Subject: Assembly robots for the college training cells

Dear design office,

Our agency equips the public technical colleges and buys by open tender. We need a table-mounted, four-axis SCARA robot for light assembly and handling, 500 a year. The lowest compliant offer wins, so please aim for 7,000 euros each without the control cabinet, which is a separate lot.

The robot must reach 600 mm and carry 6 kg including the gripper; 2 kg is usual. The tool should reach 6 m/s across the table, lift 180 mm at 1 m/s, and turn a full turn either way at 1,800°/s. The shoulder needs ±120° and the elbow ±135°. Positions must repeat within ±0.03 mm. Expect eight hours a day, 200 days a year, for ten years.

The cells exist already. Their plates have four M8 threads on a 150 mm square, and leave 250 x 190 mm for the base with its sockets and 850 mm of headroom. Parts trays lie 25 mm below the plate's face, and the tool shaft must reach them. The robot may weigh 25 kg. The cabinet takes 220 V single phase and has 600 W for the motors. Our grippers clamp on 30 mm of a 20 mm shaft, with a 12 mm hose through it. They need two 6 mm air lines, one 4 mm air line and a 15-pin D-sub socket on the arm.

Machine tools stand nearby, so we ask for IP54. The cells have interlocked guards. If power fails, the load must stay up. After a twelve-week summer closure the robot must still know its position. College technicians must be able to change any motor with hand tools.

You are a machine builder with your own machine shop. Please plan for your four fitters to finish two robots a day, and for no more than 60,000 euros of tooling.

Kind regards,
Equipment Purchasing

---

**What the cell asks of each axis**

1. *Loads.* The payload weighs 6 × 9.81 = 59 N. At full stretch it adds 6 × 0.6² = 2.2 kg m² at the shoulder. The arms add about 2 more by estimate.

2. *Link lengths: 325 and 275 mm.* Together they give the 600 mm reach. At 375°/s and 600°/s the tool moves at 6.54 × 0.6 + 10.47 × 0.275 = 6.8 m/s.

**Turning two arms without backlash**

3. *Strain wave reducers at shoulder and elbow.* Planetary heads cost less, but one arc minute of play at 600 mm is 0.17 mm, against ±0.03 mm allowed. The shoulder gets size 25 at 80:1 and the elbow size 20 at 50:1. Each has a 200 W motor that runs to 5,000 rpm.
   - Shoulder: 0.64 N m × 80 × 0.75 = 38 N m rated, 114 N m peak. That brings the stretched arm to full speed in about a quarter of a second, an estimate still to be tested.
   - Elbow: 24 N m rated. The motor could give 72 N m at peak, so the controller must keep to the gear's 56 N m.
   - The reducers' own crossed roller bearings carry the arms, so no other joint bearings are needed. The shoulder's sees about 80 N m of tilt by estimate; this size bears over 150.
   - Twelve M4 screws on 102 mm hold the link. At peak each sees 114 / (0.051 × 12) = 186 N, which friction carries: even 3 kN of preload holds 0.15 × 3,000 = 450 N.

4. *The elbow motor stands on the outer arm.* A belt from the base would take 1 kg off the elbow. That saves only 1 × 0.325² = 0.11 kg m² of about 4, and asks for two more pulleys and a belt room in the inner link.

**One shaft that lifts and turns**

5. *A hollow 20 mm ball screw spline.* A separate screw and splined shaft would stand at least 56 mm apart, the width of one nut body, with a yoke climbing between them. Here both nuts sit on one quill, whose 14 mm bore passes the hose. The lead is 20 mm.

6. *Lift: one belt, 36 to 54 teeth.* A 100 W motor gives 0.32 × 1.5 × 2π / 0.02 × 0.89 = 134 N against 65 N for load and quill. Top speed is 5,000 / 60 × 20 / 1.5 = 1,111 mm/s.

7. *Roll: two belts, 16:60 and 18:72, 15:1 in all.* A single stage would need 240 teeth, a 229 mm pulley in an arm 134 mm wide. Belts also cost less than two more precision reducers, which serves the price.
   - At 12 N m on the quill the second belt pulls 12 / 0.0344 = 349 N of its 400 N.
   - The motor could pull 419 N before losses, so the controller must cap this axis at 12 N m.

8. *Countershaft in two 6201 bearings 50 mm apart.* The pulleys hang below them. The first belt is taken at the motor's full peak, 0.96 / 0.00764 = 126 N. The lower bearing carries (349 × 87.5 + 126 × 68.5) / 50 = 783 N. With C = 6.8 kN that gives about 27,000 h at a mean 400 rpm, if the belts' slack sides just go loose at peak. A fifth more tension leaves 27,000 / 1.2³ = 15,600 h, so the gauge's setting must be worked out. The shaft sees 15.4 N m there, or 91 MPa on 12 mm; doubled for notches, that is still under the 250 MPa or so that C45 endures.

9. *Brakes on both quill motors.* If only the screw nut were held, the quill would turn with the free spline nut and screw itself down. The load asks 0.14 N m of the lift brake and 0.014 N m of the roll brake; each holds 0.32 N m.

**Leads that follow the arm**

10. *An outside conduit from the base to the elbow axis.* The harness has 13 leads and tubes and cannot pass a joint whose middle is a 14 mm motor shaft. Hollow motors and gears would break the price. Ending on the elbow axis, the conduit is only twisted by the elbow.

**Keeping coolant out round an open shaft**

11. *A well inside the cover.* The top collar must dip into the cover, so the opening cannot be closed. The cover's turret runs 80 mm down inside, into a cap over the screw nut. An O-ring seals it there, a lip and a felt wiper close the quill's way, and hoses drain the well, the nut's room and the user panel through the arm's floor.

**Bodies for 500 a year**

12. *Base and both arms: A356, sand cast, then milled.* The outer arm from solid would start as an 8.9 kg block, mostly chips. Die casting tools for three bodies would eat the tooling budget. The outer arm is a tray with an 8 mm floor and walls; the inner link has a ribbed underside.

13. *Arm cover and lower nut cover: moulded ABS.* These are the only two injection moulds. Thermoformed sheet would thin too far in the deep, 45 mm wide well.

14. *Small pieces.* Flanges, housings and the large pulleys are turned or milled from 6061 bar and plate. Panels and plates are laser cut steel, and gaskets are die cut foam. One design of tension plate serves both quill motors and the countershaft.

**Stops**

15. *Rubber at the shoulder and the top of the quill's stroke, polyurethane at the elbow and the bottom of the stroke.* The shoulder bumper touches at 132.7°. The elbow sleeve touches at 151° and takes about 9 J by estimate. A full-speed elbow crash brings about 42 J, and one at the shoulder 4.2 × 6.54² / 2 = 90 J, so the controller must guard against both. What the shoulder's stops can take is still to be worked out.

16. *A tube round the top collar.* The collar enters the open turret, and the cell's guard is open when someone works at the arm. A 54 mm tube with a 66 mm foot, turned from 6061, fences the gap. It leaves 4.5 mm round the collar, too little for a finger, and ends at 552 mm, 9 mm over the collar's highest place in the stroke. It is slit along its whole length, and an M3 screw across the slit closes its foot on the turret.
   - It clears the conduit as drawn, but narrowly. Folded to 150°, the quill's axis is still 163 mm from the shoulder's. The conduit's rear half stays within 108 + 17 = 125 mm, which leaves 163 − 125 − 33 = 5 mm beside the foot. Its front half lies over the inner link, at least 275 × sin 150° = 137 mm to the side of the folded quill. Nothing holds the conduit to this path: its sway is to be tested, and if it touches, the inner link needs a guide for it.

**Bought parts**

Four servo motors with absolute encoders, two reducers, the ball screw spline, belts, bearings, seals, conduit, plugs, air fittings and two lithium cells.

**Order of assembly**

1. Build the shoulder drive on its flange, lower it into the base and screw it down from above.
2. Fit the inner link, then the elbow reducer from above and its seal.
3. Fit spline nut, roll pulley, belt and stop to the outer arm on the bench. Set the arm on the reducer, add the elbow motor, tie its shaft to the reducer from below and close the joint with its cap.
4. Add the countershaft and roll motor on their slotted plates. Tension the belts with a spring gauge, the second roll belt first.
5. Set the screw nut in its housing, run the quill through both nuts, and only then tighten the housing. Add the lift motor.
6. Fit the tested user panel with conduit and harness, plug in the motors and fit the cover.
7. Connect and close the base, then fit the nut cover, the collars and the tube round the upper one.

**Service**

- The cover slides up the conduit and uncovers three motors. For the elbow's, the user panel above it and the cap below must also come off. The lift and roll motors take their brakes along, so the quill must be let down until it rests before either is loosened.
- The rear panel comes out 120 mm on its lead loops. The cells are changed one at a time with everything plugged in.
- The tube must come off to reach the top collar. The gap is then open, so the cabinet must be switched off first, which also makes the brake release button dead.
- The shoulder motor comes out upward, but only after the arm is off. The screw that ties its shaft to the reducer lies under the inner link.

**Check against the brief**

- Price, tooling: not costed; quotes must settle both before release. Belts, sand castings, shared plates and only two moulds serve them.
- Two robots a day: to be tested; the bench-built units serve it.
- Reach 600 mm: met.
- Payload 6 kg: lift force and brakes meet it; cycle times at 2 and 6 kg are to be tested.
- Tool speed: met, 6.8 m/s.
- Lift: met, 200 mm at 1,111 mm/s.
- Roll: met, ±360° at 2,000°/s. The screw nut must turn along to keep the height, so both top speeds at once are too much for the lift motor; 1 m/s with 1,800°/s asks 3,300 of the nut's 3,333 rpm.
- Shoulder, elbow: met, ±132° and ±150°. With both near the same end, the controller must keep the nose off base and conduit.
- Repeatability: to be tested. One encoder step at the shoulder is 0.0004 mm at the tool.
- 16,000 h: not yet shown. The countershaft bearings depend on the belts' tension; reducers, ball screw spline, belts and conduit are to be tested.
- Plate: met, four M8 on 150 mm.
- Base: met, 224 x 168 mm with its sockets; the cabinet's plugs and cables reach out further behind.
- Headroom: met by estimate. The conduit peaks near 697 mm with the arm ahead and 745 mm with the shoulder at its end.
- Mass: met, 21 kg.
- Trays: met; the shaft reaches 55 mm below the plate's face.
- Supply: 220 V met, 600 W not shown. The rated outputs alone make 2 × 200 + 2 × 100 = 600 W, and losses come on top. The cycle's draw must be worked out, and the drives must cap it.
- Gripper shaft and lines: met, 35 mm free, 14 mm bore, all ports and the socket on the arm.
- IP54: to be tested.
- Load held without power: met.
- Twelve weeks off: met; one cell lasts 2.6 Ah / 0.2 mA = 13,000 h.
- Motors changed with hand tools: met, with a spring gauge for the belts; the shoulder's is the most work.

One weak spot remains. With the brakes released, a falling 6 kg load hits the top buffer with an estimated 9 kN. Held steadily, that would overload the bearings and screws of elbow and shoulder; the short blow is to be tested, and the tool must be held while the release button is pressed. A hand may slip, so the cabinet's drives must short the windings of both quill motors whenever they are off, which brakes the fall. The supply list carries this demand to the cabinet's lot. Sinking speed and blow are to be tested with 6 kg; if the joints still suffer, the top buffer must become taller and softer.

design.py (build123d, millimetres) builds the pieces and their assembly, and ends with product, the parts list, where each made piece names the folder of its shop programs. Its other words: bodies: what moves as one, the first standing still; joins: how the copies of a body hold; joints: a tree, each at 0 in the pose drawn; flexible: thin and springy; couples: gears, screws, belts and cables; cables: drawn only; order: each copy with the way it comes from, and how far; show: about six seconds of the product at work; stands: false if it is held, hung or bolted down; mounted: what a wall, door or bench holds; yearly: how many are made in a year; spec: the ratings, loads, sizes and flows of such a product; drives: what moves each axis; tools: tool points with their payload; unit: two parts of one bought reducer or screw. Part 1 of 4:

FILE: design.py
"""Four-axis SCARA robot, 600 mm reach, 6 kg payload.

The pieces are drawn with +X forward along the stretched arm and heights above the table.
"""

import math
from functools import cache

from build123d import *


# ---- Axes
LINK_1, LINK_2 = 325, 275
SHOULDER_RANGE, ELBOW_RANGE, STROKE, ROLL_RANGE = 132, 150, 200, 360
SHOULDER_RATIO, ELBOW_RATIO, LEAD = 80, 50, 20

# ---- Threads, fits and casting
PITCH = {3: 0.5, 4: 0.7, 5: 0.8, 6: 1.0, 8: 1.25}
CLEAR = {3: 3.4, 4: 4.5, 5: 5.5, 6: 6.6, 8: 9}
COUNTERBORE = {3: 6.5, 4: 8, 5: 10}
DRILL_POINT = 140
SLIP = 0.03  # off the shaft of a locating fit
LEAD_IN = 0.5
EDGE_BREAK = 0.4  # on the castings' cut edges that a hand meets
DRAFT = 1.0
GASKET, GASKET_SET = 2, 1.4  # foam, free and squeezed by 30%
SHIM_D = {3: 6, 4: 8}  # DIN 988 rings in the gaskets, on which the screws tighten
SHEET = 2


def circle_of(d, count, start=0.0, x=0.0):
    """Places spaced evenly on a circle about (x, 0)."""
    turns = [math.radians(start + 360 * k / count) for k in range(count)]
    return [(x + d / 2 * math.cos(t), d / 2 * math.sin(t)) for t in turns]


def both_sides(*places):
    return [(x, side * y) for x, y in places for side in (1, -1)]


# ---- Base
BASE_R, BASE_BACK, BASE_H, BASE_WALL, BASE_EDGE = 64, 135, 163, 9, 0.8
RIM_R, RIM_Z, RIM_TAPER = 69, 144, 5
FOOT_FRONT, FOOT_BACK, FOOT_HALF, FOOT_H, FOOT_CORNER, FOOT_FILLET = 63, 132, 84, 10, 4, 5
HEEL_X, HEEL_H = -116, 1.5
RELIEF_HALF, RELIEF_H = 62, 3
FOOT_SQUARE, FOOT_HOLE_X = 150, 45  # four M8 bolts on a 150 mm square
FOOT_HOLES = both_sides((FOOT_HOLE_X, FOOT_SQUARE / 2), (FOOT_HOLE_X - FOOT_SQUARE, FOOT_SQUARE / 2))
SPOT_D, SPOT_Z = 17, FOOT_H - 0.5  # square seats for the M8 washers in the drafted foot
FOOT_DOWEL, FOOT_DOWELS = 6, [(38, 67), (-90, -72)]
FOOT_SINK = 118  # the point of the long drill that breaks the edges of the foot's holes, close beside the wall
ROOM_R, ROOM_BACK, ROOM_Z, ROOM_FILLET, ROOM_CORNER = BASE_R - BASE_WALL, 126, 148, 4, 12
DECK_BORE, DECK_SEAL, DECK_THREAD = 88, 100, 11
DECK_SCREWS = circle_of(120, 8, 22.5)  # from above, so that the shoulder drive lifts out; sunk under the link's edge
SHOULDER_STOPS = both_sides((-74, 44))
STOP_THREAD, STOP_PAD_D, STOP_PAD_H = 14, 14, 7  # pads under the deck keep these threads blind
CONDUIT_X = -108
SUMP_Z, SUMP_LEDGE, SUMP_CORNER = 7, 5, 8  # recess for the bottom plate
LUG_D, LUG_Z, LUG_FILLET, LUG_THREAD, LUGS = 14, 23, 3, 10, both_sides((36, 36), (-45, 51), (-118, 47))
LUG_TURNS, BASE_EARTH = (45, -45, 90, -90, 135, -135), (-116, 0)
EARTH_SPOT_D, EARTH_Z = 16, LUG_Z - 1.5  # bare, milled seat of the earth terminal, under the conduit's hole
TERMINAL_H, LOCK_WASHER_H = 0.8, 0.5  # every earth lead has a terminal, a toothed washer and a screw or stud of its own
PANEL_Z, WINDOW_W, WINDOW_H, WINDOW_CORNER = 86, 92, 112, 6  # rear window
PANEL_W, PANEL_H, PANEL_CORNER = 120, 132, 5
PANEL_SCREWS, PANEL_THREAD = [(x, y) for x in (-53, 53) for y in (-56, 0, 56)], 8

# ---- Strain wave gears of the hat type, sizes 25 and 20
GEAR_25 = dict(d=110, height=34, ring_d=85, ring_h=11, cup_d=63, race_d=89, screw=4, ring_circle=77, out_circle=102, ring_seal=66, out_seal=90)
GEAR_20 = dict(d=90, height=29, ring_d=70, ring_h=9, cup_d=50, race_d=73, screw=3, ring_circle=62, out_circle=84, ring_seal=53, out_seal=74)
HAT_H, REGISTER, SEAL_CORD, SEAL_DEPTH, SEAL_WIDTH = 3, 3, 1.5, 1.15, 2.1
MOTOR_TO_GEAR, GEAR_SCREW_SINK, GEAR_THREAD = 20, 6, 13
MOTOR_SEAL_D, PILOT_LEAD = 53.8, 0.3  # recess for an O-ring 50 x 1.5 round the motor's pilot
CAM_HUB_D, CAM_HUB_Z0, CAM_HUB_Z1 = 26, -5, 14


def ring_screws(gear):
    return circle_of(gear["ring_circle"], 16, 11.25)


def output_screws(gear, x=0.0):
    return circle_of(gear["out_circle"], 12, 0, x)


# ---- Servo motors with 60 and 40 mm flanges
SERVO_60 = dict(side=60, flange=7, body=62, encoder=23, pilot=50, pilot_h=3, circle=70, screw=5, shaft=14, shaft_l=30, rotor=30, plug=14)
SERVO_40 = dict(side=40, flange=5, body=58, encoder=22, pilot=30, pilot_h=2.5, circle=46, screw=4, shaft=8, shaft_l=25, rotor=19, plug=10)
BRAKE_L, PLUG_H, PLUG_L, SHAFT_FLAT, MOTOR_THREAD = 30, 10, 16, 0.5, 11
SOCKET_H, SOCKET_WALL, TONGUE_L, LATCH_W, LATCH_Z, LATCH_BARB = 4, 1.2, 3.6, 4, 1.6, 0.4
# A rib across each socket enters a slot in its own plug and stops every other: 220 V drive, 24 V brake, 5 V signal and user line.
PLUG_CODES, CODE_RIB = dict(drive=3, brake=-4, signal=5, user=0), 1
MOTOR_KEY, MOTOR_KEY_X, MOTOR_KEY_Z = (5, 5, 14), 4, 22  # DIN 6885 A
BODY_60, BODY_40 = SERVO_60["body"], SERVO_40["body"]
END_60, END_40 = BODY_60 + SERVO_60["encoder"], BODY_40 + SERVO_40["encoder"]
SMALL_POWER, SMALL_BRAKE, SMALL_ENCODER = (BODY_40, 1), (BODY_40 + BRAKE_L, 1), (END_40 + BRAKE_L, -1)  # depth and side of each plug


def motor_screws(servo, x=0.0):
    return circle_of(servo["circle"], 4, 45, x)


# ---- Shoulder flange
FLANGE_D, FLANGE_LIP = 136, 9
FLANGE_SPIGOT, FLANGE_BOSS_D, FLANGE_WEB = 4, 108, 3.5
SHOULDER_MOTOR_Z = BASE_H - FLANGE_SPIGOT
SHOULDER_GEAR_Z = SHOULDER_MOTOR_Z + MOTOR_TO_GEAR

# ---- Inner link
LINK_Z0, LINK_Z1, LINK_R1, LINK_R2, LINK_BLEND, LINK_EDGE = 176, 225, 60.5, 50.5, 1000, 2
CROWN_H, CROWN_HALF, CROWN_X0, CROWN_X1, CROWN_SLOPE = 1.5, 34, 60, 94, 30
CROSS_X, CROSS_DEPTH = 170, 1
LINK_SCREW_SINK = 5
JACK_HOLES, MARK_HOLE, MARK_THREAD = circle_of(104, 4, 45), [(61, 0)], 8
SPARE_HOLES, SPARE_THREAD = both_sides((278, 39)), 10  # M5, left open
LINK_WALL, LINK_ROOF, LINK_RIB, LINK_POCKETS, LINK_POCKET_X0, LINK_POCKET_X1 = 9, 11, 9, 3, 93, 270
STOP_LUG_X, STOP_LUG_L, STOP_LUG_W, STOP_LUG_H, STOP_LUG_CORNER, STOP_LUG_STOCK = 82, 12, 30, 11, 3, 2
# The lug's bumper meets a stop screw at 132.7 degrees and is flat at 134.8; the link would reach the conduit fitting at 136.
BUMPER_WALL, BUMPER_H, BUMPER_Z = 3, 6, LINK_Z0 - STOP_LUG_H
SHOULDER_SEAT_Z = SHOULDER_GEAR_Z + GEAR_25["height"]
ELBOW_SEAT_Z = 199
ELBOW_GEAR_Z = ELBOW_SEAT_Z + GEAR_20["height"]
LIP_SEAL_Z, LIP_SEAL_H = ELBOW_GEAR_Z - GEAR_20["ring_h"], 5  # closes the elbow's seat, and stands 0.5 over the link's face so that water runs off
CAP_D, CAP_H, CAP_SINK, CAP_BORE, CAP_SPIGOT, CAP_CIRCLE, CAP_THREAD = 72, 3, 5, 50, 8, 62, 6.5
CAP_PULL_THREAD = 6  # a blind M5 to draw the cap out by
CAP_GROOVE_D, CAP_GROOVE_W, CAP_GROOVE_Z = 46.8, 2.8, 3  # for an O-ring 46 x 2

# ---- Outer arm, with x counted from the elbow
ARM_Z0, ARM_Z1, ARM_EDGE = 235, 287, 2.5
TAIL_R, NOSE_R, NOSE_X, FLANK_R = 64, 49, 282, 1200
ARM_WALL, ARM_FLOOR, ARM_FILLET, SHELF, MOUTH_HALF, MOUTH_BACK, MOUTH_CORNER = 8, 8, 3, 9, 38, 36, 14
BULKHEAD_X, NOSE_FLOOR_Z = 233, 247
ELBOW_BOSS_D, ELBOW_PAD_D, ELBOW_PAD_H = 82, 90, 2
ELBOW_MOTOR_Z = ELBOW_GEAR_Z + MOTOR_TO_GEAR
MOTOR_SEAT, MOTOR_SEAT_CORNER = 63, 8
# The elbow stop's polyurethane sleeve meets the link at 151 degrees and takes 9 J by 152.7: an overrun at 280 degrees a second with full payload.
ELBOW_STOP_X = 134
ELBOW_STOP_D, ELBOW_STOP_L, STOP_BOSS_D, STOP_BOSS_H, STOP_RISE = 30, 17, 30, 6, 5  # the boss rises inside too, for two diameters of thread
STOP_BUSH_D, STOP_BUSH_BORE, STOP_LIP_D, STOP_LIP_H, STOP_FLANGE_D, STOP_FLANGE_H, STOP_SPIGOT_D = 18, 8.4, 20, 1, 28, 4, 14
STOP_BUSH_L = STOP_LIP_H + ELBOW_STOP_L + STOP_FLANGE_H
DRAIN_D, DRAINS = 9, [*both_sides((203, 6)), (92, -31)]  # hoses from the turret's well, the screw nut's room and the user panel leave through the floor
ARM_EARTH = (-43, 22)
TOOL_PADS, TOOL_PAD_PITCH, TOOL_PAD_W, TOOL_PAD_H, TOOL_THREAD = both_sides((142, 40), (214, 40)), 20, 19, 5, 8  # accessory face, eight M4
TOOL_HOLES = [(x + side * TOOL_PAD_PITCH / 2, y) for x, y in TOOL_PADS for side in (1, -1)]

# ---- Arm cover
COVER_Z0, COVER_Z1, COVER_INSET, COVER_WALL, COVER_DRAFT, COVER_EDGE = ARM_Z1 + GASKET_SET, 437, 6, 3, 2, 4
COVER_HOLES = {3: 4, 4: 5}  # wide, so that the well alone places the moulding
SLOPE_X, SLOPE_ANGLE, SLOPE_BLEND = 122, 22, 60
BEVEL_Y, BEVEL_ANGLE, BEVEL_BLEND = 42, 24, 30
TURRET_D, TURRET_Z, TURRET_BORE, TURRET_FILLET = 49, 414, 45, 3
WELL_D, WELL_Z, WELL_FILLET, WELL_LEAD = 47, 333.5, 1, 0.8  # the turret runs on inside, down into the nut cap
FLUTE_D, FLUTE_FLARE, FLUTE_EDGE = 13, 16, 2
FRONT_FLUTE, REAR_FLUTE, FLUTE_ANGLES = (239, 44), (-26, 44), (82, 104)
COVER_SCREWS = both_sides(FRONT_FLUTE, REAR_FLUTE)
HATCH_L, HATCH_W, HATCH_CORNER = 84, 50, 6
TOP_SCREWS = both_sides((88, 27), (-27, 18))
LAMP_X, LAMP_HOLE = -37, 12

# ---- Ball screw spline, compact 20 mm size, 20 mm lead
QUILL_D, QUILL_Z0, QUILL_Z1, QUILL_BORE = 20, 145, 543, 14
TOOL_END, TOOL_FLAT, TOOL_FLAT_L, TOOL_FLAT_Z = 35, 1, 10, 5
SPLINE_GROOVES, SPLINE_BALL = circle_of(QUILL_D + 1, 4, 45), 3
NUT_D, NUT_FLANGE_D, NUT_FLANGE_H, NUT_RING_H, NUT_CIRCLE = 56, 72, 6, 21, 64
SPLINE_NUT = dict(d=43.5, length=63, face_z=259, flange_z=ARM_Z0, circle=36, screws=6, turn=0)
SCREW_NUT = dict(d=40, length=48, face_z=272, flange_z=308, circle=31, screws=4, turn=45)
NUT_SCREWS, NUT_THREAD = circle_of(NUT_CIRCLE, 6, 15), 10
COLLAR_D, COLLAR_H, COLLAR_SLIT, COLLAR_TURN = 40, 10, 1.5, -75
COLLAR_SCREW_X, COLLAR_SEAT_Y, COLLAR_SINK_D = 14, 5, 7.5
COLLAR_PITCH = 1  # the top collar is screwed on the quill's end, M20 x 1, and its clamp screw locks it
GUARD_D, GUARD_H, GUARD_GRIP = 54, 160, 22  # a tube on the turret, taller than the top collar's highest place
GUARD_FOOT_D, GUARD_FOOT_H, GUARD_SCREW_X = 66, 8, 29  # its foot holds the clamp screw, in front of the quill
BUFFER_D, BUFFER_BORE, BUFFER_H = 36, 22, 4  # under the spline nut, met 2 above the stroke
# The top buffer, polyurethane of 85 Shore A, is met 1 below the stroke. A full payload that falls through the stroke brings 10 J: 2.8 mm and 9 kN.
TOP_BUFFER_H, WIPER_D, WIPER_BORE, WIPER_H = 8, 26, 18, 5  # it holds a felt wiper that fills the quill's grooves
LIP_D, LIP_LAND, LIP_ROOT_D = 19.6, 0.7, 23  # its lip turns water off the quill, outward into the well

# ---- Nut cap, with heights from the screw nut's flange: still seat of the top buffer, pilot of the cover and floor of its well
NUT_CAP_FLANGE, NUT_CAP_D, NUT_CAP_H, NUT_CAP_ROOM, NUT_CAP_LID = 10, 56, 35, 12.5, 3.5
NUT_CAP_FLOOR = NUT_CAP_ROOM + NUT_CAP_LID
NUT_CAP_PLAY, WELL_PLAY, QUILL_PLAY = 0.1, 0.8, 0.8  # across the nut's flange, the well and the quill
WELL_GROOVE_D, WELL_GROOVE_W, WELL_GROOVE_Z = 50.4, 2.8, 28.5  # for an O-ring 47 x 2 round the well
SPIGOT_D, SPIGOT_BORE, SPIGOT_L, SPIGOT_HOLE = 7, 6, 14, 7.1  # of a drain hose
CAP_DRAINS = [(24, NUT_CAP_FLOOR + SPIGOT_BORE / 2), (31, 4.5)]  # radius and height of each spigot's mouth: level with the well's floor, and at the foot of the nut's room
CAP_DRAIN_FLOORS = (23, 20)  # the radius at which each drain's hole ends

# ---- Lower nut cover
SKIRT_D, SKIRT_H, SKIRT_CONE, SKIRT_TIP_D, SKIRT_L, SKIRT_MOUTH, SKIRT_WALL, SKIRT_EDGE = 88, 16, 14, 59, 44, 43.5, 2, 2
SKIRT_SCREWS, SKIRT_NOTCH, SKIRT_THREAD = circle_of(80, 4), 7, 7.5
NOTCH_FILLET, NOTCH_EDGE = SKIRT_WALL / 2, 1.8  # inside and outside, where the screw notches meet the wall

# ---- Screw nut housing, with x counted from the quill
HOUSING_Z0, HOUSING_Z1, HOUSING_FOOT, HOUSING_D, HOUSING_BACK, HOUSING_ARCH_Z = 272, SCREW_NUT["flange_z"] - NUT_FLANGE_H, 8, 76, 28, 286
HOUSING_INSET, HOUSING_CORNER, HOUSING_ARCH_W, HOUSING_THREAD = 8, 4.5, NUT_D + 1, 10
HOUSING_PLAY = 0.4  # the housing floats until the quill has brought both nuts into line
HOUSING_SCREWS = both_sides((38.5, 18), (-21.5, 42))

# ---- Belt drives, 3GT
# A 3GT belt bears 20 N a mm of width. At peak torque the lift belt pulls 56 of 180 N, the roll motor's belt 126 of 180 N.
BELT_PITCH, BELT_BACK, CORD_HEIGHT = 3, 1.26, 0.38
GROOVE_DEPTH, GROOVE_ROOT_R, GROOVE_FLANK_R, GROOVE_OFFSET, GROOVE_TIP_R = 1.14, 0.85, 1.52, 0.61, 0.25
LIFT_TEETH, ROLL_TEETH_1, ROLL_TEETH_2 = (36, 54), (16, 60), (18, 72)
LIFT_MOTOR_X, COUNTER_X, ROLL_MOTOR_X = 173.4, 62.1, 121.3  # centres for belts of 339, 564 and 240 mm
UPPER_Z, UPPER_W, UPPER_BELT, LOWER_Z, LOWER_W, LOWER_BELT, WEB = 274, 11, 9, 250, 21, 20, 3
PULLEY_BORE, PULLEY_RECESS, PULLEY_FLANGE, PULLEY_HUB_H, SET_SCREW_Z = 21, 50, 1, 6, -4
PULLEY_REGISTER, PULLEY_NECK_D, LIFT_WEB_Z = 2, 46, SCREW_NUT["face_z"] - WEB  # the lift pulley's neck dips into the roll pulley's recess
PLATE_L, PLATE_W, PLATE_H, PLATE_CORNER, PLATE_SLIDE = 46, 102, 4, 4, 4
PULL_HOLES, PULL_HOLE = both_sides((0, 34)), 5  # for the hooks of the spring gauge that sets a belt's tension
PLATE_SLOTS = both_sides((12, 45), (-12, 45))
PLATE_XS = (LIFT_MOTOR_X, COUNTER_X, ROLL_MOTOR_X)
PLATE_SCREWS = [(at + x, y) for at in PLATE_XS for x, y in PLATE_SLOTS]
PLATE_Z1 = ARM_Z1 + PLATE_H
COUNTER_D, BEARING_D, BEARING_W, BEARING_SPAN, INNER_RING_D, OUTER_RING_BORE = 12, 32, 10, 50, 18.4, 19  # bearings 6201
SPACER_L, LONG_SPACER_L, SPACER_D, RING_SPACER_BORE = 8, BEARING_SPAN - BEARING_W, 16, 27
BEARING_ZS = (UPPER_Z + UPPER_W + SPACER_L, UPPER_Z + UPPER_W + SPACER_L + BEARING_SPAN)
COUNTER_Z1 = BEARING_ZS[1] + BEARING_W
PINION_BORE, PINION_FILLET, PINION_HUB_D, PINION_HUB_H, PINION_PIN = 10, 0.8, 16, 4, 2
PINION_Z0, PINION_Z1 = LOWER_Z - PULLEY_FLANGE - PINION_HUB_H, LOWER_Z + LOWER_W + PULLEY_FLANGE
PINION_PIN_Z = PINION_Z0 + PINION_HUB_H / 2  # below the belt, where the shaft doesn't bend
COUNTER_ENDS, COUNTER_THREAD, COUNTER_CENTRE = (PINION_Z0, COUNTER_Z1 - 0.5), 11, 6
COUNTER_KEY, COUNTER_KEY_X, COUNTER_KEY_Z, COUNTER_KEYWAY = (4, 4, 10), 3.5, UPPER_Z + UPPER_W / 2, 7.8  # DIN 6885 A
CUP_FLANGE_D, CUP_FLANGE_H, CUP_D, CUP_SPIGOT, CUP_Z1 = 56, 6, 38, 3, COUNTER_Z1 + 4
CLIP_D, CLIP_H, CLIP_GROOVE, CLIP_LUG, CLIP_BORE = 33.7, 1.2, 1.3, 5.4, 28.2  # DIN 472, 32 mm
WASHER_D, WASHER_H = 16, 3  # turns 3.4 clear of the circlip's lugs

# ---- Cable bracket and user panel
BRACKET_Z1 = COVER_Z1 - COVER_WALL - GASKET_SET
BRACKET_X0, BRACKET_X1, BRACKET_HALF, BRACKET_BEND, BRACKET_CORNER = -47, 94, 33, 2, 5
BRACKET_NOSE, BRACKET_TAIL_HALF = -18, 13
LEG_X, LEG_W, LEG_Y, LEG_FOOT, TIE_SLOTS, TIE_SLOT = 13, 46, BRACKET_HALF + BRACKET_BEND + SHEET, 53, [(-8, 83), (8, 83)], (3, 8)
TAB_L, TAB_SCREW_Z, LEG_SCREW_XS, LEG_SCREW_Y = 22, 15, (-16, 16), 47.5
LEG_SCREW_Z = BRACKET_Z1 - TAB_SCREW_Z - ARM_Z1
LEG_H = LEG_SCREW_Z + TAB_L - TAB_SCREW_Z
BRACKET_SCREWS = both_sides(*[(LEG_X + x, LEG_SCREW_Y) for x in LEG_SCREW_XS])
AIR_PORTS, BUTTON_AT, DSUB_X = [(56, 13), (56, -13), (35, -13)], (35, 13), 75
PANEL_DRAIN = (22, -20)  # an open standoff, clinched flush behind the air fittings, empties the hatch into a hose
PORT_THREAD, PORT_AF, PORT_THREAD_L, PORT_L, PORT_COLLAR, LAMP_THREAD, LAMP_D = 12, 14, 7, 11, 17, 6, 11
DSUB_PITCH, DSUB_CUT, DSUB_L, JACK_H = 33.3, (27.5, 10.8), 10, 4.5  # DA-15: the plug's shell enters the panel, and the flanges stand 6.5 apart
DSUB_EARS, DSUB_FRAME, DSUB_SEAL, DSUB_SEAL_H, DSUB_SEAL_SET, DSUB_THREAD = [(DSUB_PITCH / 2, 0), (-DSUB_PITCH / 2, 0)], (44, 18), (41, 15), 1, 0.8, 5
CLINCH_HOLE = 4.2
HARNESS_PLUG_W, USER_PLUG_W = 18, 10  # behind the panels' sockets; they pass the conduit fitting's bore

# ---- Conduit
CONDUIT_D, CONDUIT_RISE = 34, 463
FITTING_D, FITTING_H, FITTING_AF, FITTING_HEX, FITTING_THREAD, FITTING_PITCH, FITTING_L, FITTING_BORE = 44, 41, 41, 14, 36, 1.5, 12, 29
GROMMET_D, GROMMET_FREE_D, GROMMET_Z, GROMMET_H = 36, 37.5, 19, 7
RIM, CORE, MIDDLE = circle_of(22, 8), circle_of(9, 4, 45), (0, 0)  # places in the bundle
BUNDLE = dict(zip([*RIM, *CORE, MIDDLE], (6, 6, 3, 5, 3, 6, 4, 6, 5, 5, 5, 5, 2.5)))  # the diameter at each place

# ---- Rear panel, with x across and y up from its middle
SOCKETS, SOCKET_THREAD, SOCKET_AF, SOCKET_L = [(-23, -36), (23, -36)], 28, 33, 10
REAR_PORTS, REAR_DSUB_AT = [(0, 11), (-18, 11), (-36, 11)], (-20, -7)  # the nuts above and below the D-sub turn clear of its frame
EARTH_STUDS = [(10, -10), (23, -10), (36, -10)]  # for the supply, the base and the outer arm
BOARD_AT, BOARD_L, BOARD_W, BOARD_H, STANDOFF = (-18, 36), 50, 28, 1.6, 8
BOARD_HOLES, BOARD_HOLE = both_sides((-21, 9), (21, 9)), 3.2
BOARD_PLUGS = {"cell 1": (-11.5, -5), "cell 2": (-11.5, 6), "out": (9, -5)}  # two ways for each cell and three for the encoders, so that the leads can't be swapped
STANDOFFS = [(BOARD_AT[0] + x, BOARD_AT[1] + y) for x, y in BOARD_HOLES]
HOLDER_AT, HOLDER_SCREWS, HOLDER_H, HOLDER_FLOOR = (26.5, 24.5), both_sides((0, 18)), 14, 2  # the cells come out with the panel, beside their board
HOLDER_STANDOFFS = [(HOLDER_AT[0] + x, HOLDER_AT[1] + y) for x, y in HOLDER_SCREWS]
CELL_D, CELL_L, CELL_PITCH, CELL_Z = 14.3, 50.3, 16, 11

ON_FLOOR = (Align.CENTER, Align.CENTER, Align.MIN)
FLIP = Rot(180, 0, 0)


# ---- Features that many pieces share


def rounds(places, d, z0, z1, mode=Mode.ADD):
    """Upright cylinders from z0 to z1."""
    with Locations([(x, y, min(z0, z1)) for x, y in places]):
        Cylinder(d / 2, abs(z1 - z0), align=ON_FLOOR, mode=mode)


def bores(places, d, z0, z1):
    rounds(places, d, z0, z1, Mode.SUBTRACT)


def lathe_profile(corners):
    """Half a section from (diameter, z) corners."""
    with BuildSketch(Plane.XZ) as section:
        Polygon(*[(d / 2, z) for d, z in corners], align=None)
    return section.sketch


def turned(corners):
    with BuildPart() as body:
        revolve(lathe_profile(corners), Axis.Z)
    return body.part


def pilot_depth(size, depth):
    """The tap drill's full diameter goes three pitches past the thread."""
    return depth + 3 * PITCH[size]


def point_of(d):
    return d / 2 / math.tan(math.radians(DRILL_POINT / 2))


def tapped(places, size, z, depth, way=-1):
    """Blind threads that enter at z and run down (-1) or up (1)."""
    core, end = size - PITCH[size], pilot_depth(size, depth)
    hole = turned([(d, z + way * h) for d, h in [(0, 0), (size, 0), (size, depth), (core, depth), (core, end), (0, end + point_of(core))]])
    with Locations(places):
        add(hole, mode=Mode.SUBTRACT)


def seat(place, d, z, floor, lead=LEAD_IN):
    """A bored seat that opens at z with a lead-in."""
    way = math.copysign(1, floor - z)
    hole = turned([(0, z - way), (d + 2 * lead, z - way), (d + 2 * lead, z), (d, z + way * lead), (d, floor), (0, floor)])
    with Locations(place):
        add(hole, mode=Mode.SUBTRACT)


def break_mouths(places, d, z, way=-1, angle=90):
    """Breaks the edge of holes that enter at z and run down (-1) or up (1)."""
    depth = way * EDGE_BREAK / slope(angle / 2)
    sink = turned([(0, z - depth), (d + 4 * EDGE_BREAK, z - depth), (d, z + depth), (0, z + depth)])
    with Locations(places):
        add(sink, mode=Mode.SUBTRACT)


def seal_groove(bore, z0, z1):
    with BuildSketch(level(z0)) as groove:
        Circle((bore + SEAL_CORD + SEAL_WIDTH) / 2)
        Circle((bore + SEAL_CORD - SEAL_WIDTH) / 2, mode=Mode.SUBTRACT)
    extrude(groove.sketch, z1 - z0, mode=Mode.SUBTRACT)


def level(z):
    return Plane.XY.offset(z)


def slope(degrees):
    return math.tan(math.radians(degrees))


# ---- Base


def base_outline(radius, back, corner=0.0, z=0.0):
    """Round in front, square behind."""
    with BuildSketch(level(z)) as plan:
        Circle(radius)
        Rectangle(back, 2 * radius, align=(Align.MAX, Align.CENTER))
        if corner:
            fillet(plan.vertices().group_by(Axis.X)[0], corner)
    return plan.sketch


def foot_outline():
    """Both ends lean away from the parting in the middle plane."""
    lean = FOOT_HALF * slope(DRAFT)
    with BuildSketch() as plan:
        Polygon((FOOT_FRONT, 0), (FOOT_FRONT - lean, FOOT_HALF), (lean - FOOT_BACK, FOOT_HALF), (-FOOT_BACK, 0),
                (lean - FOOT_BACK, -FOOT_HALF), (FOOT_FRONT - lean, -FOOT_HALF), align=None)
        fillet([v for v in plan.vertices() if abs(v.Y) > 1], FOOT_CORNER)
    return plan.sketch


def foot_section(x, height):
    rise = FOOT_SQUARE / 2 * slope(DRAFT)
    edge = height + rise - FOOT_HALF * slope(DRAFT)
    with BuildSketch(Plane.YZ.offset(x)) as section:
        Polygon((-FOOT_HALF, 0), (FOOT_HALF, 0), (FOOT_HALF, edge), (0, height + rise), (-FOOT_HALF, edge), align=None)
    return section.sketch


def foot_blend():
    """The hollow curve in which the wall runs out into the foot."""
    with BuildPart() as blend:
        with BuildSketch(Plane.YZ) as section:
            Rectangle(BASE_R + FOOT_FILLET, FOOT_H + FOOT_FILLET, align=Align.MIN)
            holes([(BASE_R + FOOT_FILLET, FOOT_H + FOOT_FILLET)], 2 * FOOT_FILLET)
        extrude(section.sketch, BASE_BACK, dir=(-1, 0, 0))
        mirror(about=Plane.XZ)
        revolve(Plane.YZ * section.sketch_local, Axis((0, 0, 0), (0, 0, -1)), 180)
    return blend.part


@cache
def base_skin():
    with BuildPart() as skin:
        extrude(foot_section(-FOOT_BACK, FOOT_H), FOOT_BACK + FOOT_FRONT)
        extrude(foot_section(-FOOT_BACK, FOOT_H + HEEL_H), FOOT_BACK + HEEL_X)
        add(foot_blend())
        extrude(foot_outline(), BASE_H, mode=Mode.INTERSECT)
        extrude(base_outline(BASE_R, BASE_BACK), BASE_H)
        revolve(lathe_profile([(0, RIM_Z - RIM_TAPER - 1), (2 * BASE_R - 2, RIM_Z - RIM_TAPER - 1), (2 * RIM_R, RIM_Z), (2 * RIM_R, BASE_H), (0, BASE_H)]), Axis.Z)
    return skin.part


@cache
def base_room():
    """What the core leaves free, down to the table."""
    with BuildPart() as room:
        extrude(base_outline(ROOM_R, ROOM_BACK, ROOM_CORNER, LUG_Z), ROOM_Z - LUG_Z)
        fillet(room.edges().group_by(Axis.Z)[-1], ROOM_FILLET)
        with BuildSketch(level(ROOM_Z - STOP_PAD_H)):
            with Locations([(x, y + math.copysign(STOP_PAD_D / 2, y)) for x, y in SHOULDER_STOPS]):
                SlotCenterToCenter(STOP_PAD_D, STOP_PAD_D, rotation=90)
        extrude(amount=STOP_PAD_H + 1, taper=-30, mode=Mode.SUBTRACT)
        fillet(room.edges(Select.NEW), ROOM_FILLET / 2)
        extrude(mouth_of_base(), LUG_Z, dir=(0, 0, 1))
        with BuildSketch(Plane.YZ.offset(-BASE_BACK)):
            with Locations((0, PANEL_Z)):
                RectangleRounded(WINDOW_W, WINDOW_H, WINDOW_CORNER)
        extrude(amount=BASE_BACK - ROOM_BACK + 1)
    return room.part


def mouth_of_base():
    """The room's plan between the lugs for the bottom plate and the earth screw."""
    room = base_outline(ROOM_R, ROOM_BACK, ROOM_CORNER)
    with BuildSketch() as plan:
        add(room)
        for (x, y), toward in zip([*LUGS, BASE_EARTH], [*LUG_TURNS, 180]):
            with Locations(Pos(x, y) * Rot(0, 0, toward) * Pos(LUG_D / 2, 0)):
                SlotCenterToCenter(LUG_D, LUG_D, mode=Mode.SUBTRACT)
        offset(amount=-LUG_FILLET)
        offset(amount=LUG_FILLET)
    return plan.sketch


def sump_outline(play=0.0, z=0.0):
    return base_outline(ROOM_R + SUMP_LEDGE - play, ROOM_BACK + SUMP_LEDGE - play, SUMP_CORNER - play, z)


REAR = Plane((-BASE_BACK, 0, PANEL_Z), x_dir=(0, -1, 0), z_dir=(-1, 0, 0)).location


def make_base():
    with BuildPart() as base:
        add(base_skin())
        chamfer(base.edges().group_by(Axis.Z)[-1], BASE_EDGE)
        add(base_room(), mode=Mode.SUBTRACT)
        # underside: two rails, the recess for the bottom plate, bolt and dowel holes
        Box(3 * BASE_BACK, 2 * RELIEF_HALF, RELIEF_H, align=ON_FLOOR, mode=Mode.SUBTRACT)
        extrude(sump_outline(), SUMP_Z, mode=Mode.SUBTRACT)
        tapped(LUGS, 4, SUMP_Z, LUG_THREAD, 1)
        bores([BASE_EARTH], 4, SUMP_Z, LUG_Z)
        bores([BASE_EARTH], EARTH_SPOT_D, EARTH_Z, LUG_Z + 1)
        bores(FOOT_HOLES, CLEAR[8], 0, FOOT_H + HEEL_H)
        bores(FOOT_HOLES, SPOT_D, SPOT_Z, FOOT_H + FOOT_FILLET)
        bores(FOOT_DOWELS, FOOT_DOWEL, 0, FOOT_H + HEEL_H)
        break_mouths(FOOT_HOLES, CLEAR[8], SPOT_Z, angle=FOOT_SINK)
        break_mouths(FOOT_DOWELS, FOOT_DOWEL, FOOT_H, angle=FOOT_SINK)
        # deck: seat of the shoulder flange, stop screws, conduit fitting
        seat((0, 0), DECK_BORE, BASE_H, ROOM_Z)
        tapped(DECK_SCREWS, 5, BASE_H, DECK_THREAD)
        seal_groove(DECK_SEAL, BASE_H - SEAL_DEPTH, BASE_H)
        tapped(SHOULDER_STOPS, 8, BASE_H, STOP_THREAD)
        bores([(CONDUIT_X, 0)], FITTING_THREAD, ROOM_Z - 1, BASE_H)
        bores([(CONDUIT_X, 0)], FITTING_THREAD - FITTING_PITCH, ROOM_Z - 2 * ROOM_FILLET, ROOM_Z)
        # rear panel screws
        tapped([REAR * Pos(x, y) for x, y in PANEL_SCREWS], 4, 0, PANEL_THREAD)
        # the rear face's edges are broken: both upright ones, and the lower one across the rails' ends
        with BuildSketch():
            with Locations(both_sides((-BASE_BACK, BASE_R))):
                RegularPolygon(EDGE_BREAK, 4)
        extrude(amount=BASE_H, mode=Mode.SUBTRACT)
        with BuildSketch(Plane.XZ):
            with Locations((-BASE_BACK, 0)):
                RegularPolygon(RELIEF_H + EDGE_BREAK, 4)
        extrude(amount=FOOT_HALF, both=True, mode=Mode.SUBTRACT)
    return base.part


# ---- Inner link


def link_outline(inset=0.0, z=0.0):
    """Two round ends; the flanks widen to the shoulder in a long hollow sweep."""
    r1, r2 = LINK_R1 - inset, LINK_R2 - inset
    sweep_x = math.sqrt((LINK_BLEND + LINK_R1) ** 2 - (LINK_BLEND + LINK_R2) ** 2)
    touch = Vector(sweep_x, LINK_BLEND + LINK_R2).normalized() * r1
    with BuildSketch(level(z)) as plan:
        with BuildLine():
            ThreePointArc((touch.X, touch.Y), (-r1, 0), (touch.X, -touch.Y))
            ThreePointArc((LINK_1, r2), (LINK_1 + r2, 0), (LINK_1, -r2))
            for side in (1, -1):
                TangentArc((sweep_x, side * r2), (touch.X, side * touch.Y), tangent=(-1, 0))
                Line((sweep_x, side * r2), (LINK_1, side * r2))
        make_face()
    return plan.sketch


def crown_outline():
    """The raised face: the whole shoulder end, and a band along the middle."""
    inset = (LINK_Z1 - LINK_Z0) * slope(DRAFT) + LINK_EDGE + 0.2
    run = (CROWN_X1 - CROWN_X0) / (LINK_R2 + 4 - CROWN_HALF)
    corner = CROWN_X1 - run * (LINK_R1 - CROWN_HALF)
    half = [(-LINK_R1, LINK_R1), (corner, LINK_R1), (CROWN_X1, CROWN_HALF), (LINK_1, CROWN_HALF)]
    edge = link_outline(inset)
    with BuildSketch(level(LINK_Z1 - CROWN_H)) as plan:
        Polygon(*[(x, -y) for x, y in half], *half[::-1], align=None)
        add(edge, mode=Mode.INTERSECT)
    return plan.sketch


def lug_outline(grow=0.0, z=0.0):
    with BuildSketch(level(z)) as plan:
        with Locations((STOP_LUG_X, 0)):
            RectangleRounded(STOP_LUG_L + 2 * grow, STOP_LUG_W + 2 * grow, STOP_LUG_CORNER + grow)
    return plan.sketch


def bumper_outline(z=0.0):
    edge, lug = lug_outline(BUMPER_WALL), lug_outline()
    with BuildSketch(level(z)) as plan:
        add(edge)
        add(lug, mode=Mode.SUBTRACT)
    return plan.sketch


def make_shoulder_bumper():
    with BuildPart() as bumper:
        extrude(bumper_outline(), BUMPER_H, dir=(0, 0, 1))
    return bumper.part


@cache
def link_skin():
    with BuildPart() as skin:
        extrude(link_outline(z=LINK_Z0), LINK_Z1 - CROWN_H - LINK_Z0, dir=(0, 0, 1), taper=DRAFT)
        fillet(skin.edges().group_by(Axis.Z)[-1], LINK_EDGE)
        extrude(crown_outline(), CROWN_H, dir=(0, 0, 1), taper=CROWN_SLOPE)
        extrude(lug_outline(STOP_LUG_STOCK, LINK_Z0), -STOP_LUG_H, taper=2 * DRAFT)
        fillet(skin.faces().filter_by_position(Axis.Z, LINK_Z0, LINK_Z0)[0].inner_wires()[0].edges(), LINK_EDGE)
    return skin.part


def link_pockets():
    """Three pockets between ribs, open below."""
    pitch = (LINK_POCKET_X1 - LINK_POCKET_X0 + LINK_RIB) / LINK_POCKETS
    with BuildPart() as pockets:
        with BuildSketch(level(LINK_Z0)):
            with Locations(((LINK_POCKET_X0 + LINK_POCKET_X1) / 2, 0)):
                with GridLocations(pitch, 0, LINK_POCKETS, 1):
                    RectangleRounded(pitch - LINK_RIB, 2 * (LINK_R2 - LINK_WALL), 8)
        extrude(amount=LINK_Z1 - LINK_ROOF - LINK_Z0, taper=2 * DRAFT)
        fillet(pockets.edges().group_by(Axis.Z)[-1], 4)
    return pockets.part


def make_inner_link():
    elbow = (LINK_1, 0)
    with BuildPart() as link:
        add(link_skin())
        add(link_pockets(), mode=Mode.SUBTRACT)
        # shoulder: the gear sits in a seat that opens downward
        seat((0, 0), GEAR_25["d"], LINK_Z0, SHOULDER_SEAT_Z)
        bores(output_screws(GEAR_25), CLEAR[4], SHOULDER_SEAT_Z, LINK_Z1)
        bores(output_screws(GEAR_25), COUNTERBORE[4], LINK_Z1 - LINK_SCREW_SINK, LINK_Z1)
        bores(JACK_HOLES, 5, SHOULDER_SEAT_Z, LINK_Z1)
        tapped(MARK_HOLE, 4, LINK_Z1, MARK_THREAD)
        extrude(bumper_outline(BUMPER_Z), BUMPER_H, dir=(0, 0, 1), mode=Mode.SUBTRACT)
        # elbow: the seat opens upward and is closed by a cap from below
        seat(elbow, GEAR_20["d"], LINK_Z1, ELBOW_SEAT_Z, CROWN_H + LEAD_IN)
        bores(output_screws(GEAR_20, LINK_1), CLEAR[3], LINK_Z0, ELBOW_SEAT_Z)
        bores(output_screws(GEAR_20, LINK_1), COUNTERBORE[3], LINK_Z0, LINK_Z0 + LINK_SCREW_SINK)
        bores([elbow], CAP_D + 1, LINK_Z0, LINK_Z0 + CAP_SINK)
        seat(elbow, CAP_BORE, LINK_Z0 + CAP_SINK, ELBOW_SEAT_Z)
        tapped(circle_of(CAP_CIRCLE, 4, 45, LINK_1), 3, LINK_Z0 + CAP_SINK, CAP_THREAD, 1)
        tapped(SPARE_HOLES, 5, LINK_Z1 - CROWN_H, SPARE_THREAD)
        # broken edges, above and below
        break_mouths(output_screws(GEAR_25), COUNTERBORE[4], LINK_Z1)
        break_mouths(JACK_HOLES, 5, LINK_Z1)
        break_mouths(MARK_HOLE, 4, LINK_Z1)
        break_mouths(SPARE_HOLES, 5, LINK_Z1 - CROWN_H)
        break_mouths(output_screws(GEAR_20, LINK_1), COUNTERBORE[3], LINK_Z0, 1)
        break_mouths([elbow], CAP_D + 1, LINK_Z0, 1)
        # the cross on the crown
        with Locations([Pos(CROSS_X, 0, LINK_Z1) * Rot(0, 0, turn) * Rot(45, 0, 0) for turn in (45, -45)]):
            Box(4 * CROWN_HALF, CROSS_DEPTH * math.sqrt(2), CROSS_DEPTH * math.sqrt(2), mode=Mode.SUBTRACT)
    return link.part


# ---- Outer arm


def arm_outline(inset=0.0, z=0.0):
    """Tail and nose, joined by two long tangent arcs."""
    x = ((FLANK_R - TAIL_R) ** 2 - (FLANK_R - NOSE_R) ** 2 + NOSE_X**2) / (2 * NOSE_X)
    centre = Vector(x, -math.sqrt((FLANK_R - TAIL_R) ** 2 - x**2))
    tail, middle, nose = (centre + (Vector(at, 0) - centre).normalized() * (FLANK_R - inset) for at in (0, NOSE_X / 2, NOSE_X))
    with BuildSketch(level(z)) as plan:
        with BuildLine():
            ThreePointArc((tail.X, tail.Y), (inset - TAIL_R, 0), (tail.X, -tail.Y))
            ThreePointArc(*[(p.X, -p.Y) for p in (tail, middle, nose)])
            ThreePointArc((nose.X, -nose.Y), (NOSE_X + NOSE_R - inset, 0), (nose.X, nose.Y))
            ThreePointArc(*[(p.X, p.Y) for p in (nose, middle, tail)])
        make_face()
    return plan.sketch


def mouth_outline(z):
    """The opening between the two shelves that carry the motor plates."""
    with BuildSketch(level(z)) as plan:
        with Locations((LINK_2, 0)):
            Circle(MOUTH_HALF)
            Rectangle(LINK_2 + MOUTH_BACK, 2 * MOUTH_HALF, align=(Align.MAX, Align.CENTER))
        fillet(plan.vertices().group_by(Axis.X)[0], MOUTH_CORNER)
    return plan.sketch


def housing_outline(play=0.0, z=0.0):
    """The screw nut housing's foot, and with no play its pocket in the nose."""
    edge = arm_outline(HOUSING_INSET + play)
    with BuildSketch(level(z)) as plan:
        add(edge)
        split(bisect_by=Plane.YZ.offset(LINK_2 - HOUSING_BACK + play))
        fillet(plan.vertices().group_by(Axis.X)[0], HOUSING_CORNER - play)
    return plan.sketch


@cache
def arm_skin():
    with BuildPart() as skin:
        extrude(arm_outline(z=ARM_Z0), ARM_Z1 - ARM_Z0, dir=(0, 0, 1), taper=DRAFT)
        fillet(skin.edges().group_by(Axis.Z)[-1], ARM_EDGE)
        for x, d, z in ((0, ELBOW_BOSS_D, ELBOW_GEAR_Z - REGISTER), (ELBOW_STOP_X, STOP_BOSS_D, ARM_Z0 - STOP_BOSS_H)):
            with Locations((x, 0, z)):
                Cone(d / 2, d / 2 + (ARM_Z0 - z) * slope(3 * DRAFT), ARM_Z0 - z, align=ON_FLOOR)
        fillet([root.edge() for root in skin.faces().filter_by_position(Axis.Z, ARM_Z0, ARM_Z0)[0].inner_wires()], ARM_EDGE)
    return skin.part


@cache
def arm_room():
    """What the core leaves free."""
    floor = ARM_Z0 + ARM_FLOOR
    with BuildPart() as room:
        extrude(arm_outline(ARM_WALL, floor), ARM_Z1 - SHELF - floor, dir=(0, 0, 1), taper=DRAFT)
        split(bisect_by=Plane.YZ.offset(BULKHEAD_X), keep=Keep.BOTTOM)
        bores([(0, 0)], ELBOW_PAD_D, floor, ELBOW_MOTOR_Z + ELBOW_PAD_H)
        fillet(room.edges().group_by(Axis.Z)[0] + room.edges().group_by(Axis.Z)[-1] + room.edges().group_by(Axis.X)[-1], ARM_FILLET)
        with BuildPart() as mouth:
            extrude(mouth_outline(NOSE_FLOOR_Z), ARM_Z1 - NOSE_FLOOR_Z)
            fillet(mouth.edges().group_by(Axis.Z)[0], ARM_FILLET)
            # the elbow motor's pad stands above the mouth's floor, and its seat is milled into it
            bores([(0, 0)], ELBOW_PAD_D, NOSE_FLOOR_Z, ELBOW_MOTOR_Z + ELBOW_PAD_H)
        with BuildSketch(level(floor)):
            with Locations(TOOL_PADS):
                SlotCenterToCenter(TOOL_PAD_PITCH, TOOL_PAD_W)
        extrude(amount=TOOL_PAD_H, taper=40, mode=Mode.SUBTRACT)
        with Locations((ELBOW_STOP_X, 0, floor)):
            Cone(STOP_BOSS_D / 2, STOP_BOSS_D / 2 - STOP_RISE, STOP_RISE, align=ON_FLOOR, mode=Mode.SUBTRACT)
    return room.part


def at_quill(places):
    return [(LINK_2 + x, y) for x, y in places]


def make_outer_arm():
    quill = (LINK_2, 0)
    with BuildPart() as arm:
        add(arm_skin())
        for z in (ELBOW_GEAR_Z - REGISTER, ARM_Z0 - STOP_BOSS_H):
            chamfer(arm.edges().filter_by_position(Axis.Z, z, z), EDGE_BREAK)
        add(arm_room(), mode=Mode.SUBTRACT)
        # elbow: gear below, motor above, on one bore
        seat((0, 0), GEAR_20["ring_d"], ELBOW_GEAR_Z - REGISTER, ELBOW_GEAR_Z)
        with BuildSketch(level(ELBOW_MOTOR_Z)):
            RectangleRounded(MOTOR_SEAT, MOTOR_SEAT, MOTOR_SEAT_CORNER)
        extrude(amount=ELBOW_PAD_H, mode=Mode.SUBTRACT)
        bores([(0, 0)], MOTOR_SEAL_D, ELBOW_MOTOR_Z - SEAL_DEPTH, ELBOW_MOTOR_Z)
        seat((0, 0), SERVO_60["pilot"], ELBOW_MOTOR_Z - SEAL_DEPTH, ELBOW_GEAR_Z, PILOT_LEAD)
        bores(ring_screws(GEAR_20), CLEAR[3], ELBOW_GEAR_Z, ELBOW_MOTOR_Z)
        bores(ring_screws(GEAR_20), COUNTERBORE[3], ELBOW_MOTOR_Z - GEAR_SCREW_SINK, ELBOW_MOTOR_Z + ELBOW_PAD_H)
        tapped(motor_screws(SERVO_60), 5, ELBOW_MOTOR_Z, MOTOR_THREAD)
        # nose: spline nut from below, screw nut housing from above
        bores([quill], NUT_FLANGE_D + 1, ARM_Z0, ARM_Z0 + NUT_FLANGE_H)
        seat(quill, NUT_D, ARM_Z0 + NUT_FLANGE_H, NOSE_FLOOR_Z)
        bores(at_quill(NUT_SCREWS), 4, ARM_Z0, NOSE_FLOOR_Z)
        tapped(at_quill(SKIRT_SCREWS), 3, ARM_Z0, SKIRT_THREAD, 1)
        extrude(housing_outline(z=HOUSING_Z0), ARM_Z1 - HOUSING_Z0, dir=(0, 0, 1), mode=Mode.SUBTRACT)
        tapped(at_quill(HOUSING_SCREWS), 4, HOUSING_Z0, HOUSING_THREAD)
        # shelves: motor plates, cable bracket, cover, earth
        bores([*PLATE_SCREWS, *BRACKET_SCREWS, *both_sides(REAR_FLUTE), ARM_EARTH], 4, ARM_Z1 - SHELF - 2, ARM_Z1)
        tapped(both_sides(FRONT_FLUTE), 4, ARM_Z1, SHELF)
        # underside: drains, elbow stop and accessory holes
        bores(DRAINS, DRAIN_D, ARM_Z0, ARM_Z0 + ARM_FLOOR)
        bores([(ELBOW_STOP_X, 0)], 8, ARM_Z0 - STOP_BOSS_H, ARM_Z0 + ARM_FLOOR + STOP_RISE)
        seat((ELBOW_STOP_X, 0), STOP_SPIGOT_D, ARM_Z0 - STOP_BOSS_H, ARM_Z0 - STOP_BOSS_H + REGISTER + 0.5)
        tapped(TOOL_HOLES, 4, ARM_Z0, TOOL_THREAD, 1)
        break_mouths(DRAINS, DRAIN_D, ARM_Z0, 1)
        break_mouths(TOOL_HOLES, 4, ARM_Z0, 1)
    return arm.part


# ---- Arm cover


def flutes(grow, z):
    """The four screw flutes, which open outward; the sketch faces down."""
    with BuildSketch(level(z).reverse()) as plan:
        for (x, y), angle in zip((FRONT_FLUTE, REAR_FLUTE), FLUTE_ANGLES):
            for side in (1, -1):
                with Locations(Pos(x, side * y) * Rot(0, 0, side * angle)):
                    r, flare = FLUTE_D / 2 + grow, math.radians(FLUTE_FLARE)
                    touch = (-r * math.sin(flare), r * math.cos(flare))
                    end = (touch[0] + 25, touch[1] + 25 * math.tan(flare))
                    Circle(r)
                    Polygon(touch, (touch[0], -touch[1]), (end[0], -end[1]), end, align=None)
    return plan.sketch

def creases(part, least, most=180):
    """The edges above the cover's rim at which two faces meet at such an angle."""
    sides = {}
    for face in part.faces():
        for edge in face.edges():
            sides.setdefault(edge, []).append(face)
    return [edge for edge, faces in sides.items() if len(faces) == 2 and edge.bounding_box().max.Z > COVER_Z0 + 2 * COVER_WALL
            and least < faces[0].normal_at(edge @ 0.5).get_angle(faces[1].normal_at(edge @ 0.5)) < most]


def upright_cone(d, z, end, draft, mode=Mode.ADD, lead=0.0):
    """About the quill, d across at z; a positive draft widens it toward its other end."""
    rim = [(d - 2 * lead, z), (d + 4 * lead * slope(draft), z + 2 * lead)] if lead else [(d, z)]
    cone = turned([(0, z), *rim, (d + 2 * abs(end - z) * slope(draft), end), (0, end)])
    with Locations((LINK_2, 0)):
        add(cone, mode=mode)


@cache
def cover_body(wall=0.0):
    """The cover as one solid; with a wall, the room inside it."""
    top, far = COVER_Z1 - wall, NOSE_X + NOSE_R
    ridge = SLOPE_X - wall * slope(SLOPE_ANGLE / 2)
    shoulder = BEVEL_Y - wall * slope(45 - BEVEL_ANGLE / 2)
    drop = TAIL_R / slope(BEVEL_ANGLE)
    turret_foot = COVER_Z1 - (far - SLOPE_X) * slope(SLOPE_ANGLE) - COVER_WALL
    with BuildPart() as body:
        extrude(arm_outline(COVER_INSET + wall, COVER_Z0), top - COVER_Z0, dir=(0, 0, 1), taper=COVER_DRAFT)
        # flat top, sloping to the nose
        with BuildSketch(Plane.XZ) as side:
            Polygon((-far, ARM_Z1), (far, ARM_Z1), (far, top - (far - ridge) * slope(SLOPE_ANGLE)), (ridge, top), (-far, top), align=None)
            fillet(side.vertices().sort_by_distance((ridge, top))[0], SLOPE_BLEND - wall)
        extrude(amount=far, both=True, mode=Mode.INTERSECT)
        # both flanks lean in under the top
        with BuildSketch(Plane.YZ):
            for way in (1, -1):
                Polygon((way * (shoulder - slope(BEVEL_ANGLE)), top + 1), (way * (shoulder + TAIL_R), top - drop), (way * (shoulder + TAIL_R), top + 1), align=None)
        extrude(amount=far, both=True, mode=Mode.SUBTRACT)
        fillet(creases(body.part, 8, 40), BEVEL_BLEND - wall)
        fillet(creases(body.part, 40), max(COVER_EDGE - wall, 1.5))
        depth = COVER_Z1 + 1 - COVER_Z0 - (0 if wall else COVER_WALL)
        extrude(flutes(wall + depth * slope(DRAFT), COVER_Z1 + 1), depth, taper=DRAFT, mode=Mode.SUBTRACT)
        fillet(creases(body.part, 20), FLUTE_EDGE / 2 if wall else FLUTE_EDGE)
        # round the quill: the turret outside, the well inside
        if wall:
            upright_cone(WELL_D, WELL_Z, TURRET_Z, DRAFT, Mode.SUBTRACT, WELL_LEAD)
            fillet(body.edges(Select.NEW), WELL_FILLET)
        else:
            upright_cone(TURRET_D, TURRET_Z, turret_foot, DRAFT)
            fillet(body.edges(Select.NEW), TURRET_FILLET)
    return body.part


def hatch_outline(z=0.0):
    """The openings for the user panel and the lamp."""
    with BuildSketch(level(z)) as plan:
        Circle(HATCH_W / 2)
        Rectangle(HATCH_L, HATCH_W, align=(Align.MIN, Align.CENTER))
        fillet(plan.vertices().group_by(Axis.X)[-1], HATCH_CORNER)
        with Locations((LAMP_X, 0)):
            Circle(LAMP_HOLE / 2)
    return plan.sketch


def cover_windows():
    with BuildPart() as windows:
        extrude(hatch_outline(COVER_Z1 - COVER_WALL), COVER_WALL, dir=(0, 0, 1), taper=-3 * DRAFT)
        upright_cone(TURRET_BORE, TURRET_Z, WELL_Z, -DRAFT)
        rounds(TOP_SCREWS, COVER_HOLES[3], COVER_Z1 - COVER_WALL, COVER_Z1)
        rounds(COVER_SCREWS, COVER_HOLES[4], COVER_Z0, COVER_Z0 + COVER_WALL)
    return windows.part


def make_arm_cover():
    with BuildPart() as cover:
        add(cover_body())
        add(cover_body(COVER_WALL), mode=Mode.SUBTRACT)
        add(cover_windows(), mode=Mode.SUBTRACT)
    return cover.part


@cache
def skirt_body(wall=0.0):
    """The lower nut cover as one solid, hanging from z = 0; with a wall, the room inside it."""
    ease, lean = wall * slope(22.5), 2 * slope(DRAFT)
    cone_z = SKIRT_H + SKIRT_CONE
    with BuildPart() as body:
        revolve(lathe_profile([(0, 0), (SKIRT_D - 2 * wall, 0), (SKIRT_D - 2 * wall - lean * SKIRT_H, ease - SKIRT_H),
                               (SKIRT_TIP_D - 2 * wall + lean * (SKIRT_L - cone_z), ease - cone_z), (SKIRT_TIP_D - 2 * wall, wall - SKIRT_L), (0, wall - SKIRT_L)]), Axis.Z)
        fillet(body.edges().filter_by(GeomType.CIRCLE).sort_by(Axis.Z)[:-1], SKIRT_EDGE - wall / 2)
        with BuildSketch(level(0 if wall else -SKIRT_WALL)):
            with PolarLocations(SKIRT_SCREWS[0][0] + SKIRT_NOTCH / 2, len(SKIRT_SCREWS)):
                SlotCenterToCenter(SKIRT_NOTCH, SKIRT_NOTCH + 2 * wall)
        extrude(amount=-SKIRT_L, taper=-DRAFT, mode=Mode.SUBTRACT)
        fillet([edge for edge in body.edges(Select.NEW) if edge.center().Z < -2 * SKIRT_WALL], NOTCH_FILLET if wall else NOTCH_EDGE)
    return body.part


def skirt_windows():
    with BuildPart() as windows:
        rounds([(0, 0)], SKIRT_MOUTH, -SKIRT_L, SKIRT_WALL - SKIRT_L)
        rounds(SKIRT_SCREWS, CLEAR[3], -SKIRT_WALL, 0)
    return windows.part


def make_nut_cover():
    with BuildPart() as cover:
        add(skirt_body())
        add(skirt_body(SKIRT_WALL), mode=Mode.SUBTRACT)
        add(skirt_windows(), mode=Mode.SUBTRACT)
    return cover.part


# ---- Turned pieces, each from its (diameter, z) corners


def flange_corners():
    """Shoulder flange, from the motor's face up."""
    c, spigot, lip, top = LEAD_IN, DECK_BORE - SLIP, FLANGE_SPIGOT + FLANGE_LIP, MOTOR_TO_GEAR + REGISTER
    pilot, register = SERVO_60["pilot"], GEAR_25["ring_d"]
    outside = [(spigot - 2 * c, 0), (spigot, c), (spigot, FLANGE_SPIGOT), (FLANGE_D, FLANGE_SPIGOT), (FLANGE_D, lip - 1), (FLANGE_D - 2, lip),
               (FLANGE_BOSS_D, lip), (FLANGE_BOSS_D, top - c), (FLANGE_BOSS_D - 2 * c, top)]
    inside = [(register + 2 * c, top), (register, top - c), (register, MOTOR_TO_GEAR), (pilot, MOTOR_TO_GEAR),
              (pilot, SEAL_DEPTH + PILOT_LEAD), (pilot + 2 * PILOT_LEAD, SEAL_DEPTH), (MOTOR_SEAL_D, SEAL_DEPTH), (MOTOR_SEAL_D, 0)]
    return outside, inside


def make_shoulder_flange():
    with BuildPart() as flange:
        revolve(lathe_profile(sum(flange_corners(), [])), Axis.Z)
        bores(ring_screws(GEAR_25), CLEAR[4], 0, MOTOR_TO_GEAR)
        bores(ring_screws(GEAR_25), COUNTERBORE[4], 0, GEAR_SCREW_SINK)
        tapped(motor_screws(SERVO_60), 5, 0, MOTOR_THREAD, 1)
        bores(DECK_SCREWS, CLEAR[5], FLANGE_SPIGOT, FLANGE_SPIGOT + FLANGE_LIP)
        bores(DECK_SCREWS, COUNTERBORE[5], FLANGE_SPIGOT + FLANGE_WEB, FLANGE_SPIGOT + FLANGE_LIP)
    return flange.part


def cap_corners():
    c, d, top, groove = LEAD_IN, CAP_BORE - 2 * SLIP, CAP_H + CAP_SPIGOT, CAP_H + CAP_GROOVE_Z
    return [(CAP_D - 2 * c, 0), (CAP_D, c), (CAP_D, CAP_H), (d, CAP_H), (d, groove), (CAP_GROOVE_D, groove), (CAP_GROOVE_D, groove + CAP_GROOVE_W),
            (d, groove + CAP_GROOVE_W), (d, top - c), (d - 2 * c, top)]


def make_elbow_cap():
    with BuildPart() as cap:
        revolve(lathe_profile([(0, 0), *cap_corners(), (0, CAP_H + CAP_SPIGOT)]), Axis.Z)
        bores(circle_of(CAP_CIRCLE, 4, 45), CLEAR[3], 0, CAP_H)
        tapped([(0, 0)], 5, 0, CAP_PULL_THREAD, 1)
    return cap.part


def nut_cap_corners():
    """The outside from the top down, the inside from below up to the lid, and the socket for the cover's well."""
    c, register, room, socket, hole = LEAD_IN, NUT_FLANGE_D + NUT_CAP_PLAY, SCREW_NUT["d"] + 2, WELL_D + WELL_PLAY, QUILL_D + QUILL_PLAY
    outside = [(NUT_CAP_D - 2 * c, NUT_CAP_H), (NUT_CAP_D, NUT_CAP_H - c), (NUT_CAP_D, NUT_CAP_FLANGE), (HOUSING_D, NUT_CAP_FLANGE), (HOUSING_D, -REGISTER)]
    inside = [(register + 2 * c, -REGISTER), (register, c - REGISTER), (register, 0), (room, 0), (room, NUT_CAP_ROOM), (hole, NUT_CAP_ROOM)]
    well = [(hole, NUT_CAP_FLOOR - c), (hole + 2 * c, NUT_CAP_FLOOR), (socket, NUT_CAP_FLOOR), (socket, NUT_CAP_H - 2 * c), (socket + 4 * c, NUT_CAP_H)]
    return outside, inside, well


def make_nut_cap():
    with BuildPart() as cap:
        revolve(lathe_profile(sum(nut_cap_corners(), [])), Axis.Z)
        bores(NUT_SCREWS, CLEAR[4], 0, NUT_CAP_FLANGE)
        bores([(0, 0)], WELL_GROOVE_D, WELL_GROOVE_Z, WELL_GROOVE_Z + WELL_GROOVE_W)
        for (_, z), floor in zip(CAP_DRAINS, CAP_DRAIN_FLOORS):
            with Locations(Pos(0, 0, z) * Rot(0, -90, 0)):
                bores([(0, 0)], SPIGOT_HOLE, floor, HOUSING_D)
    return cap.part
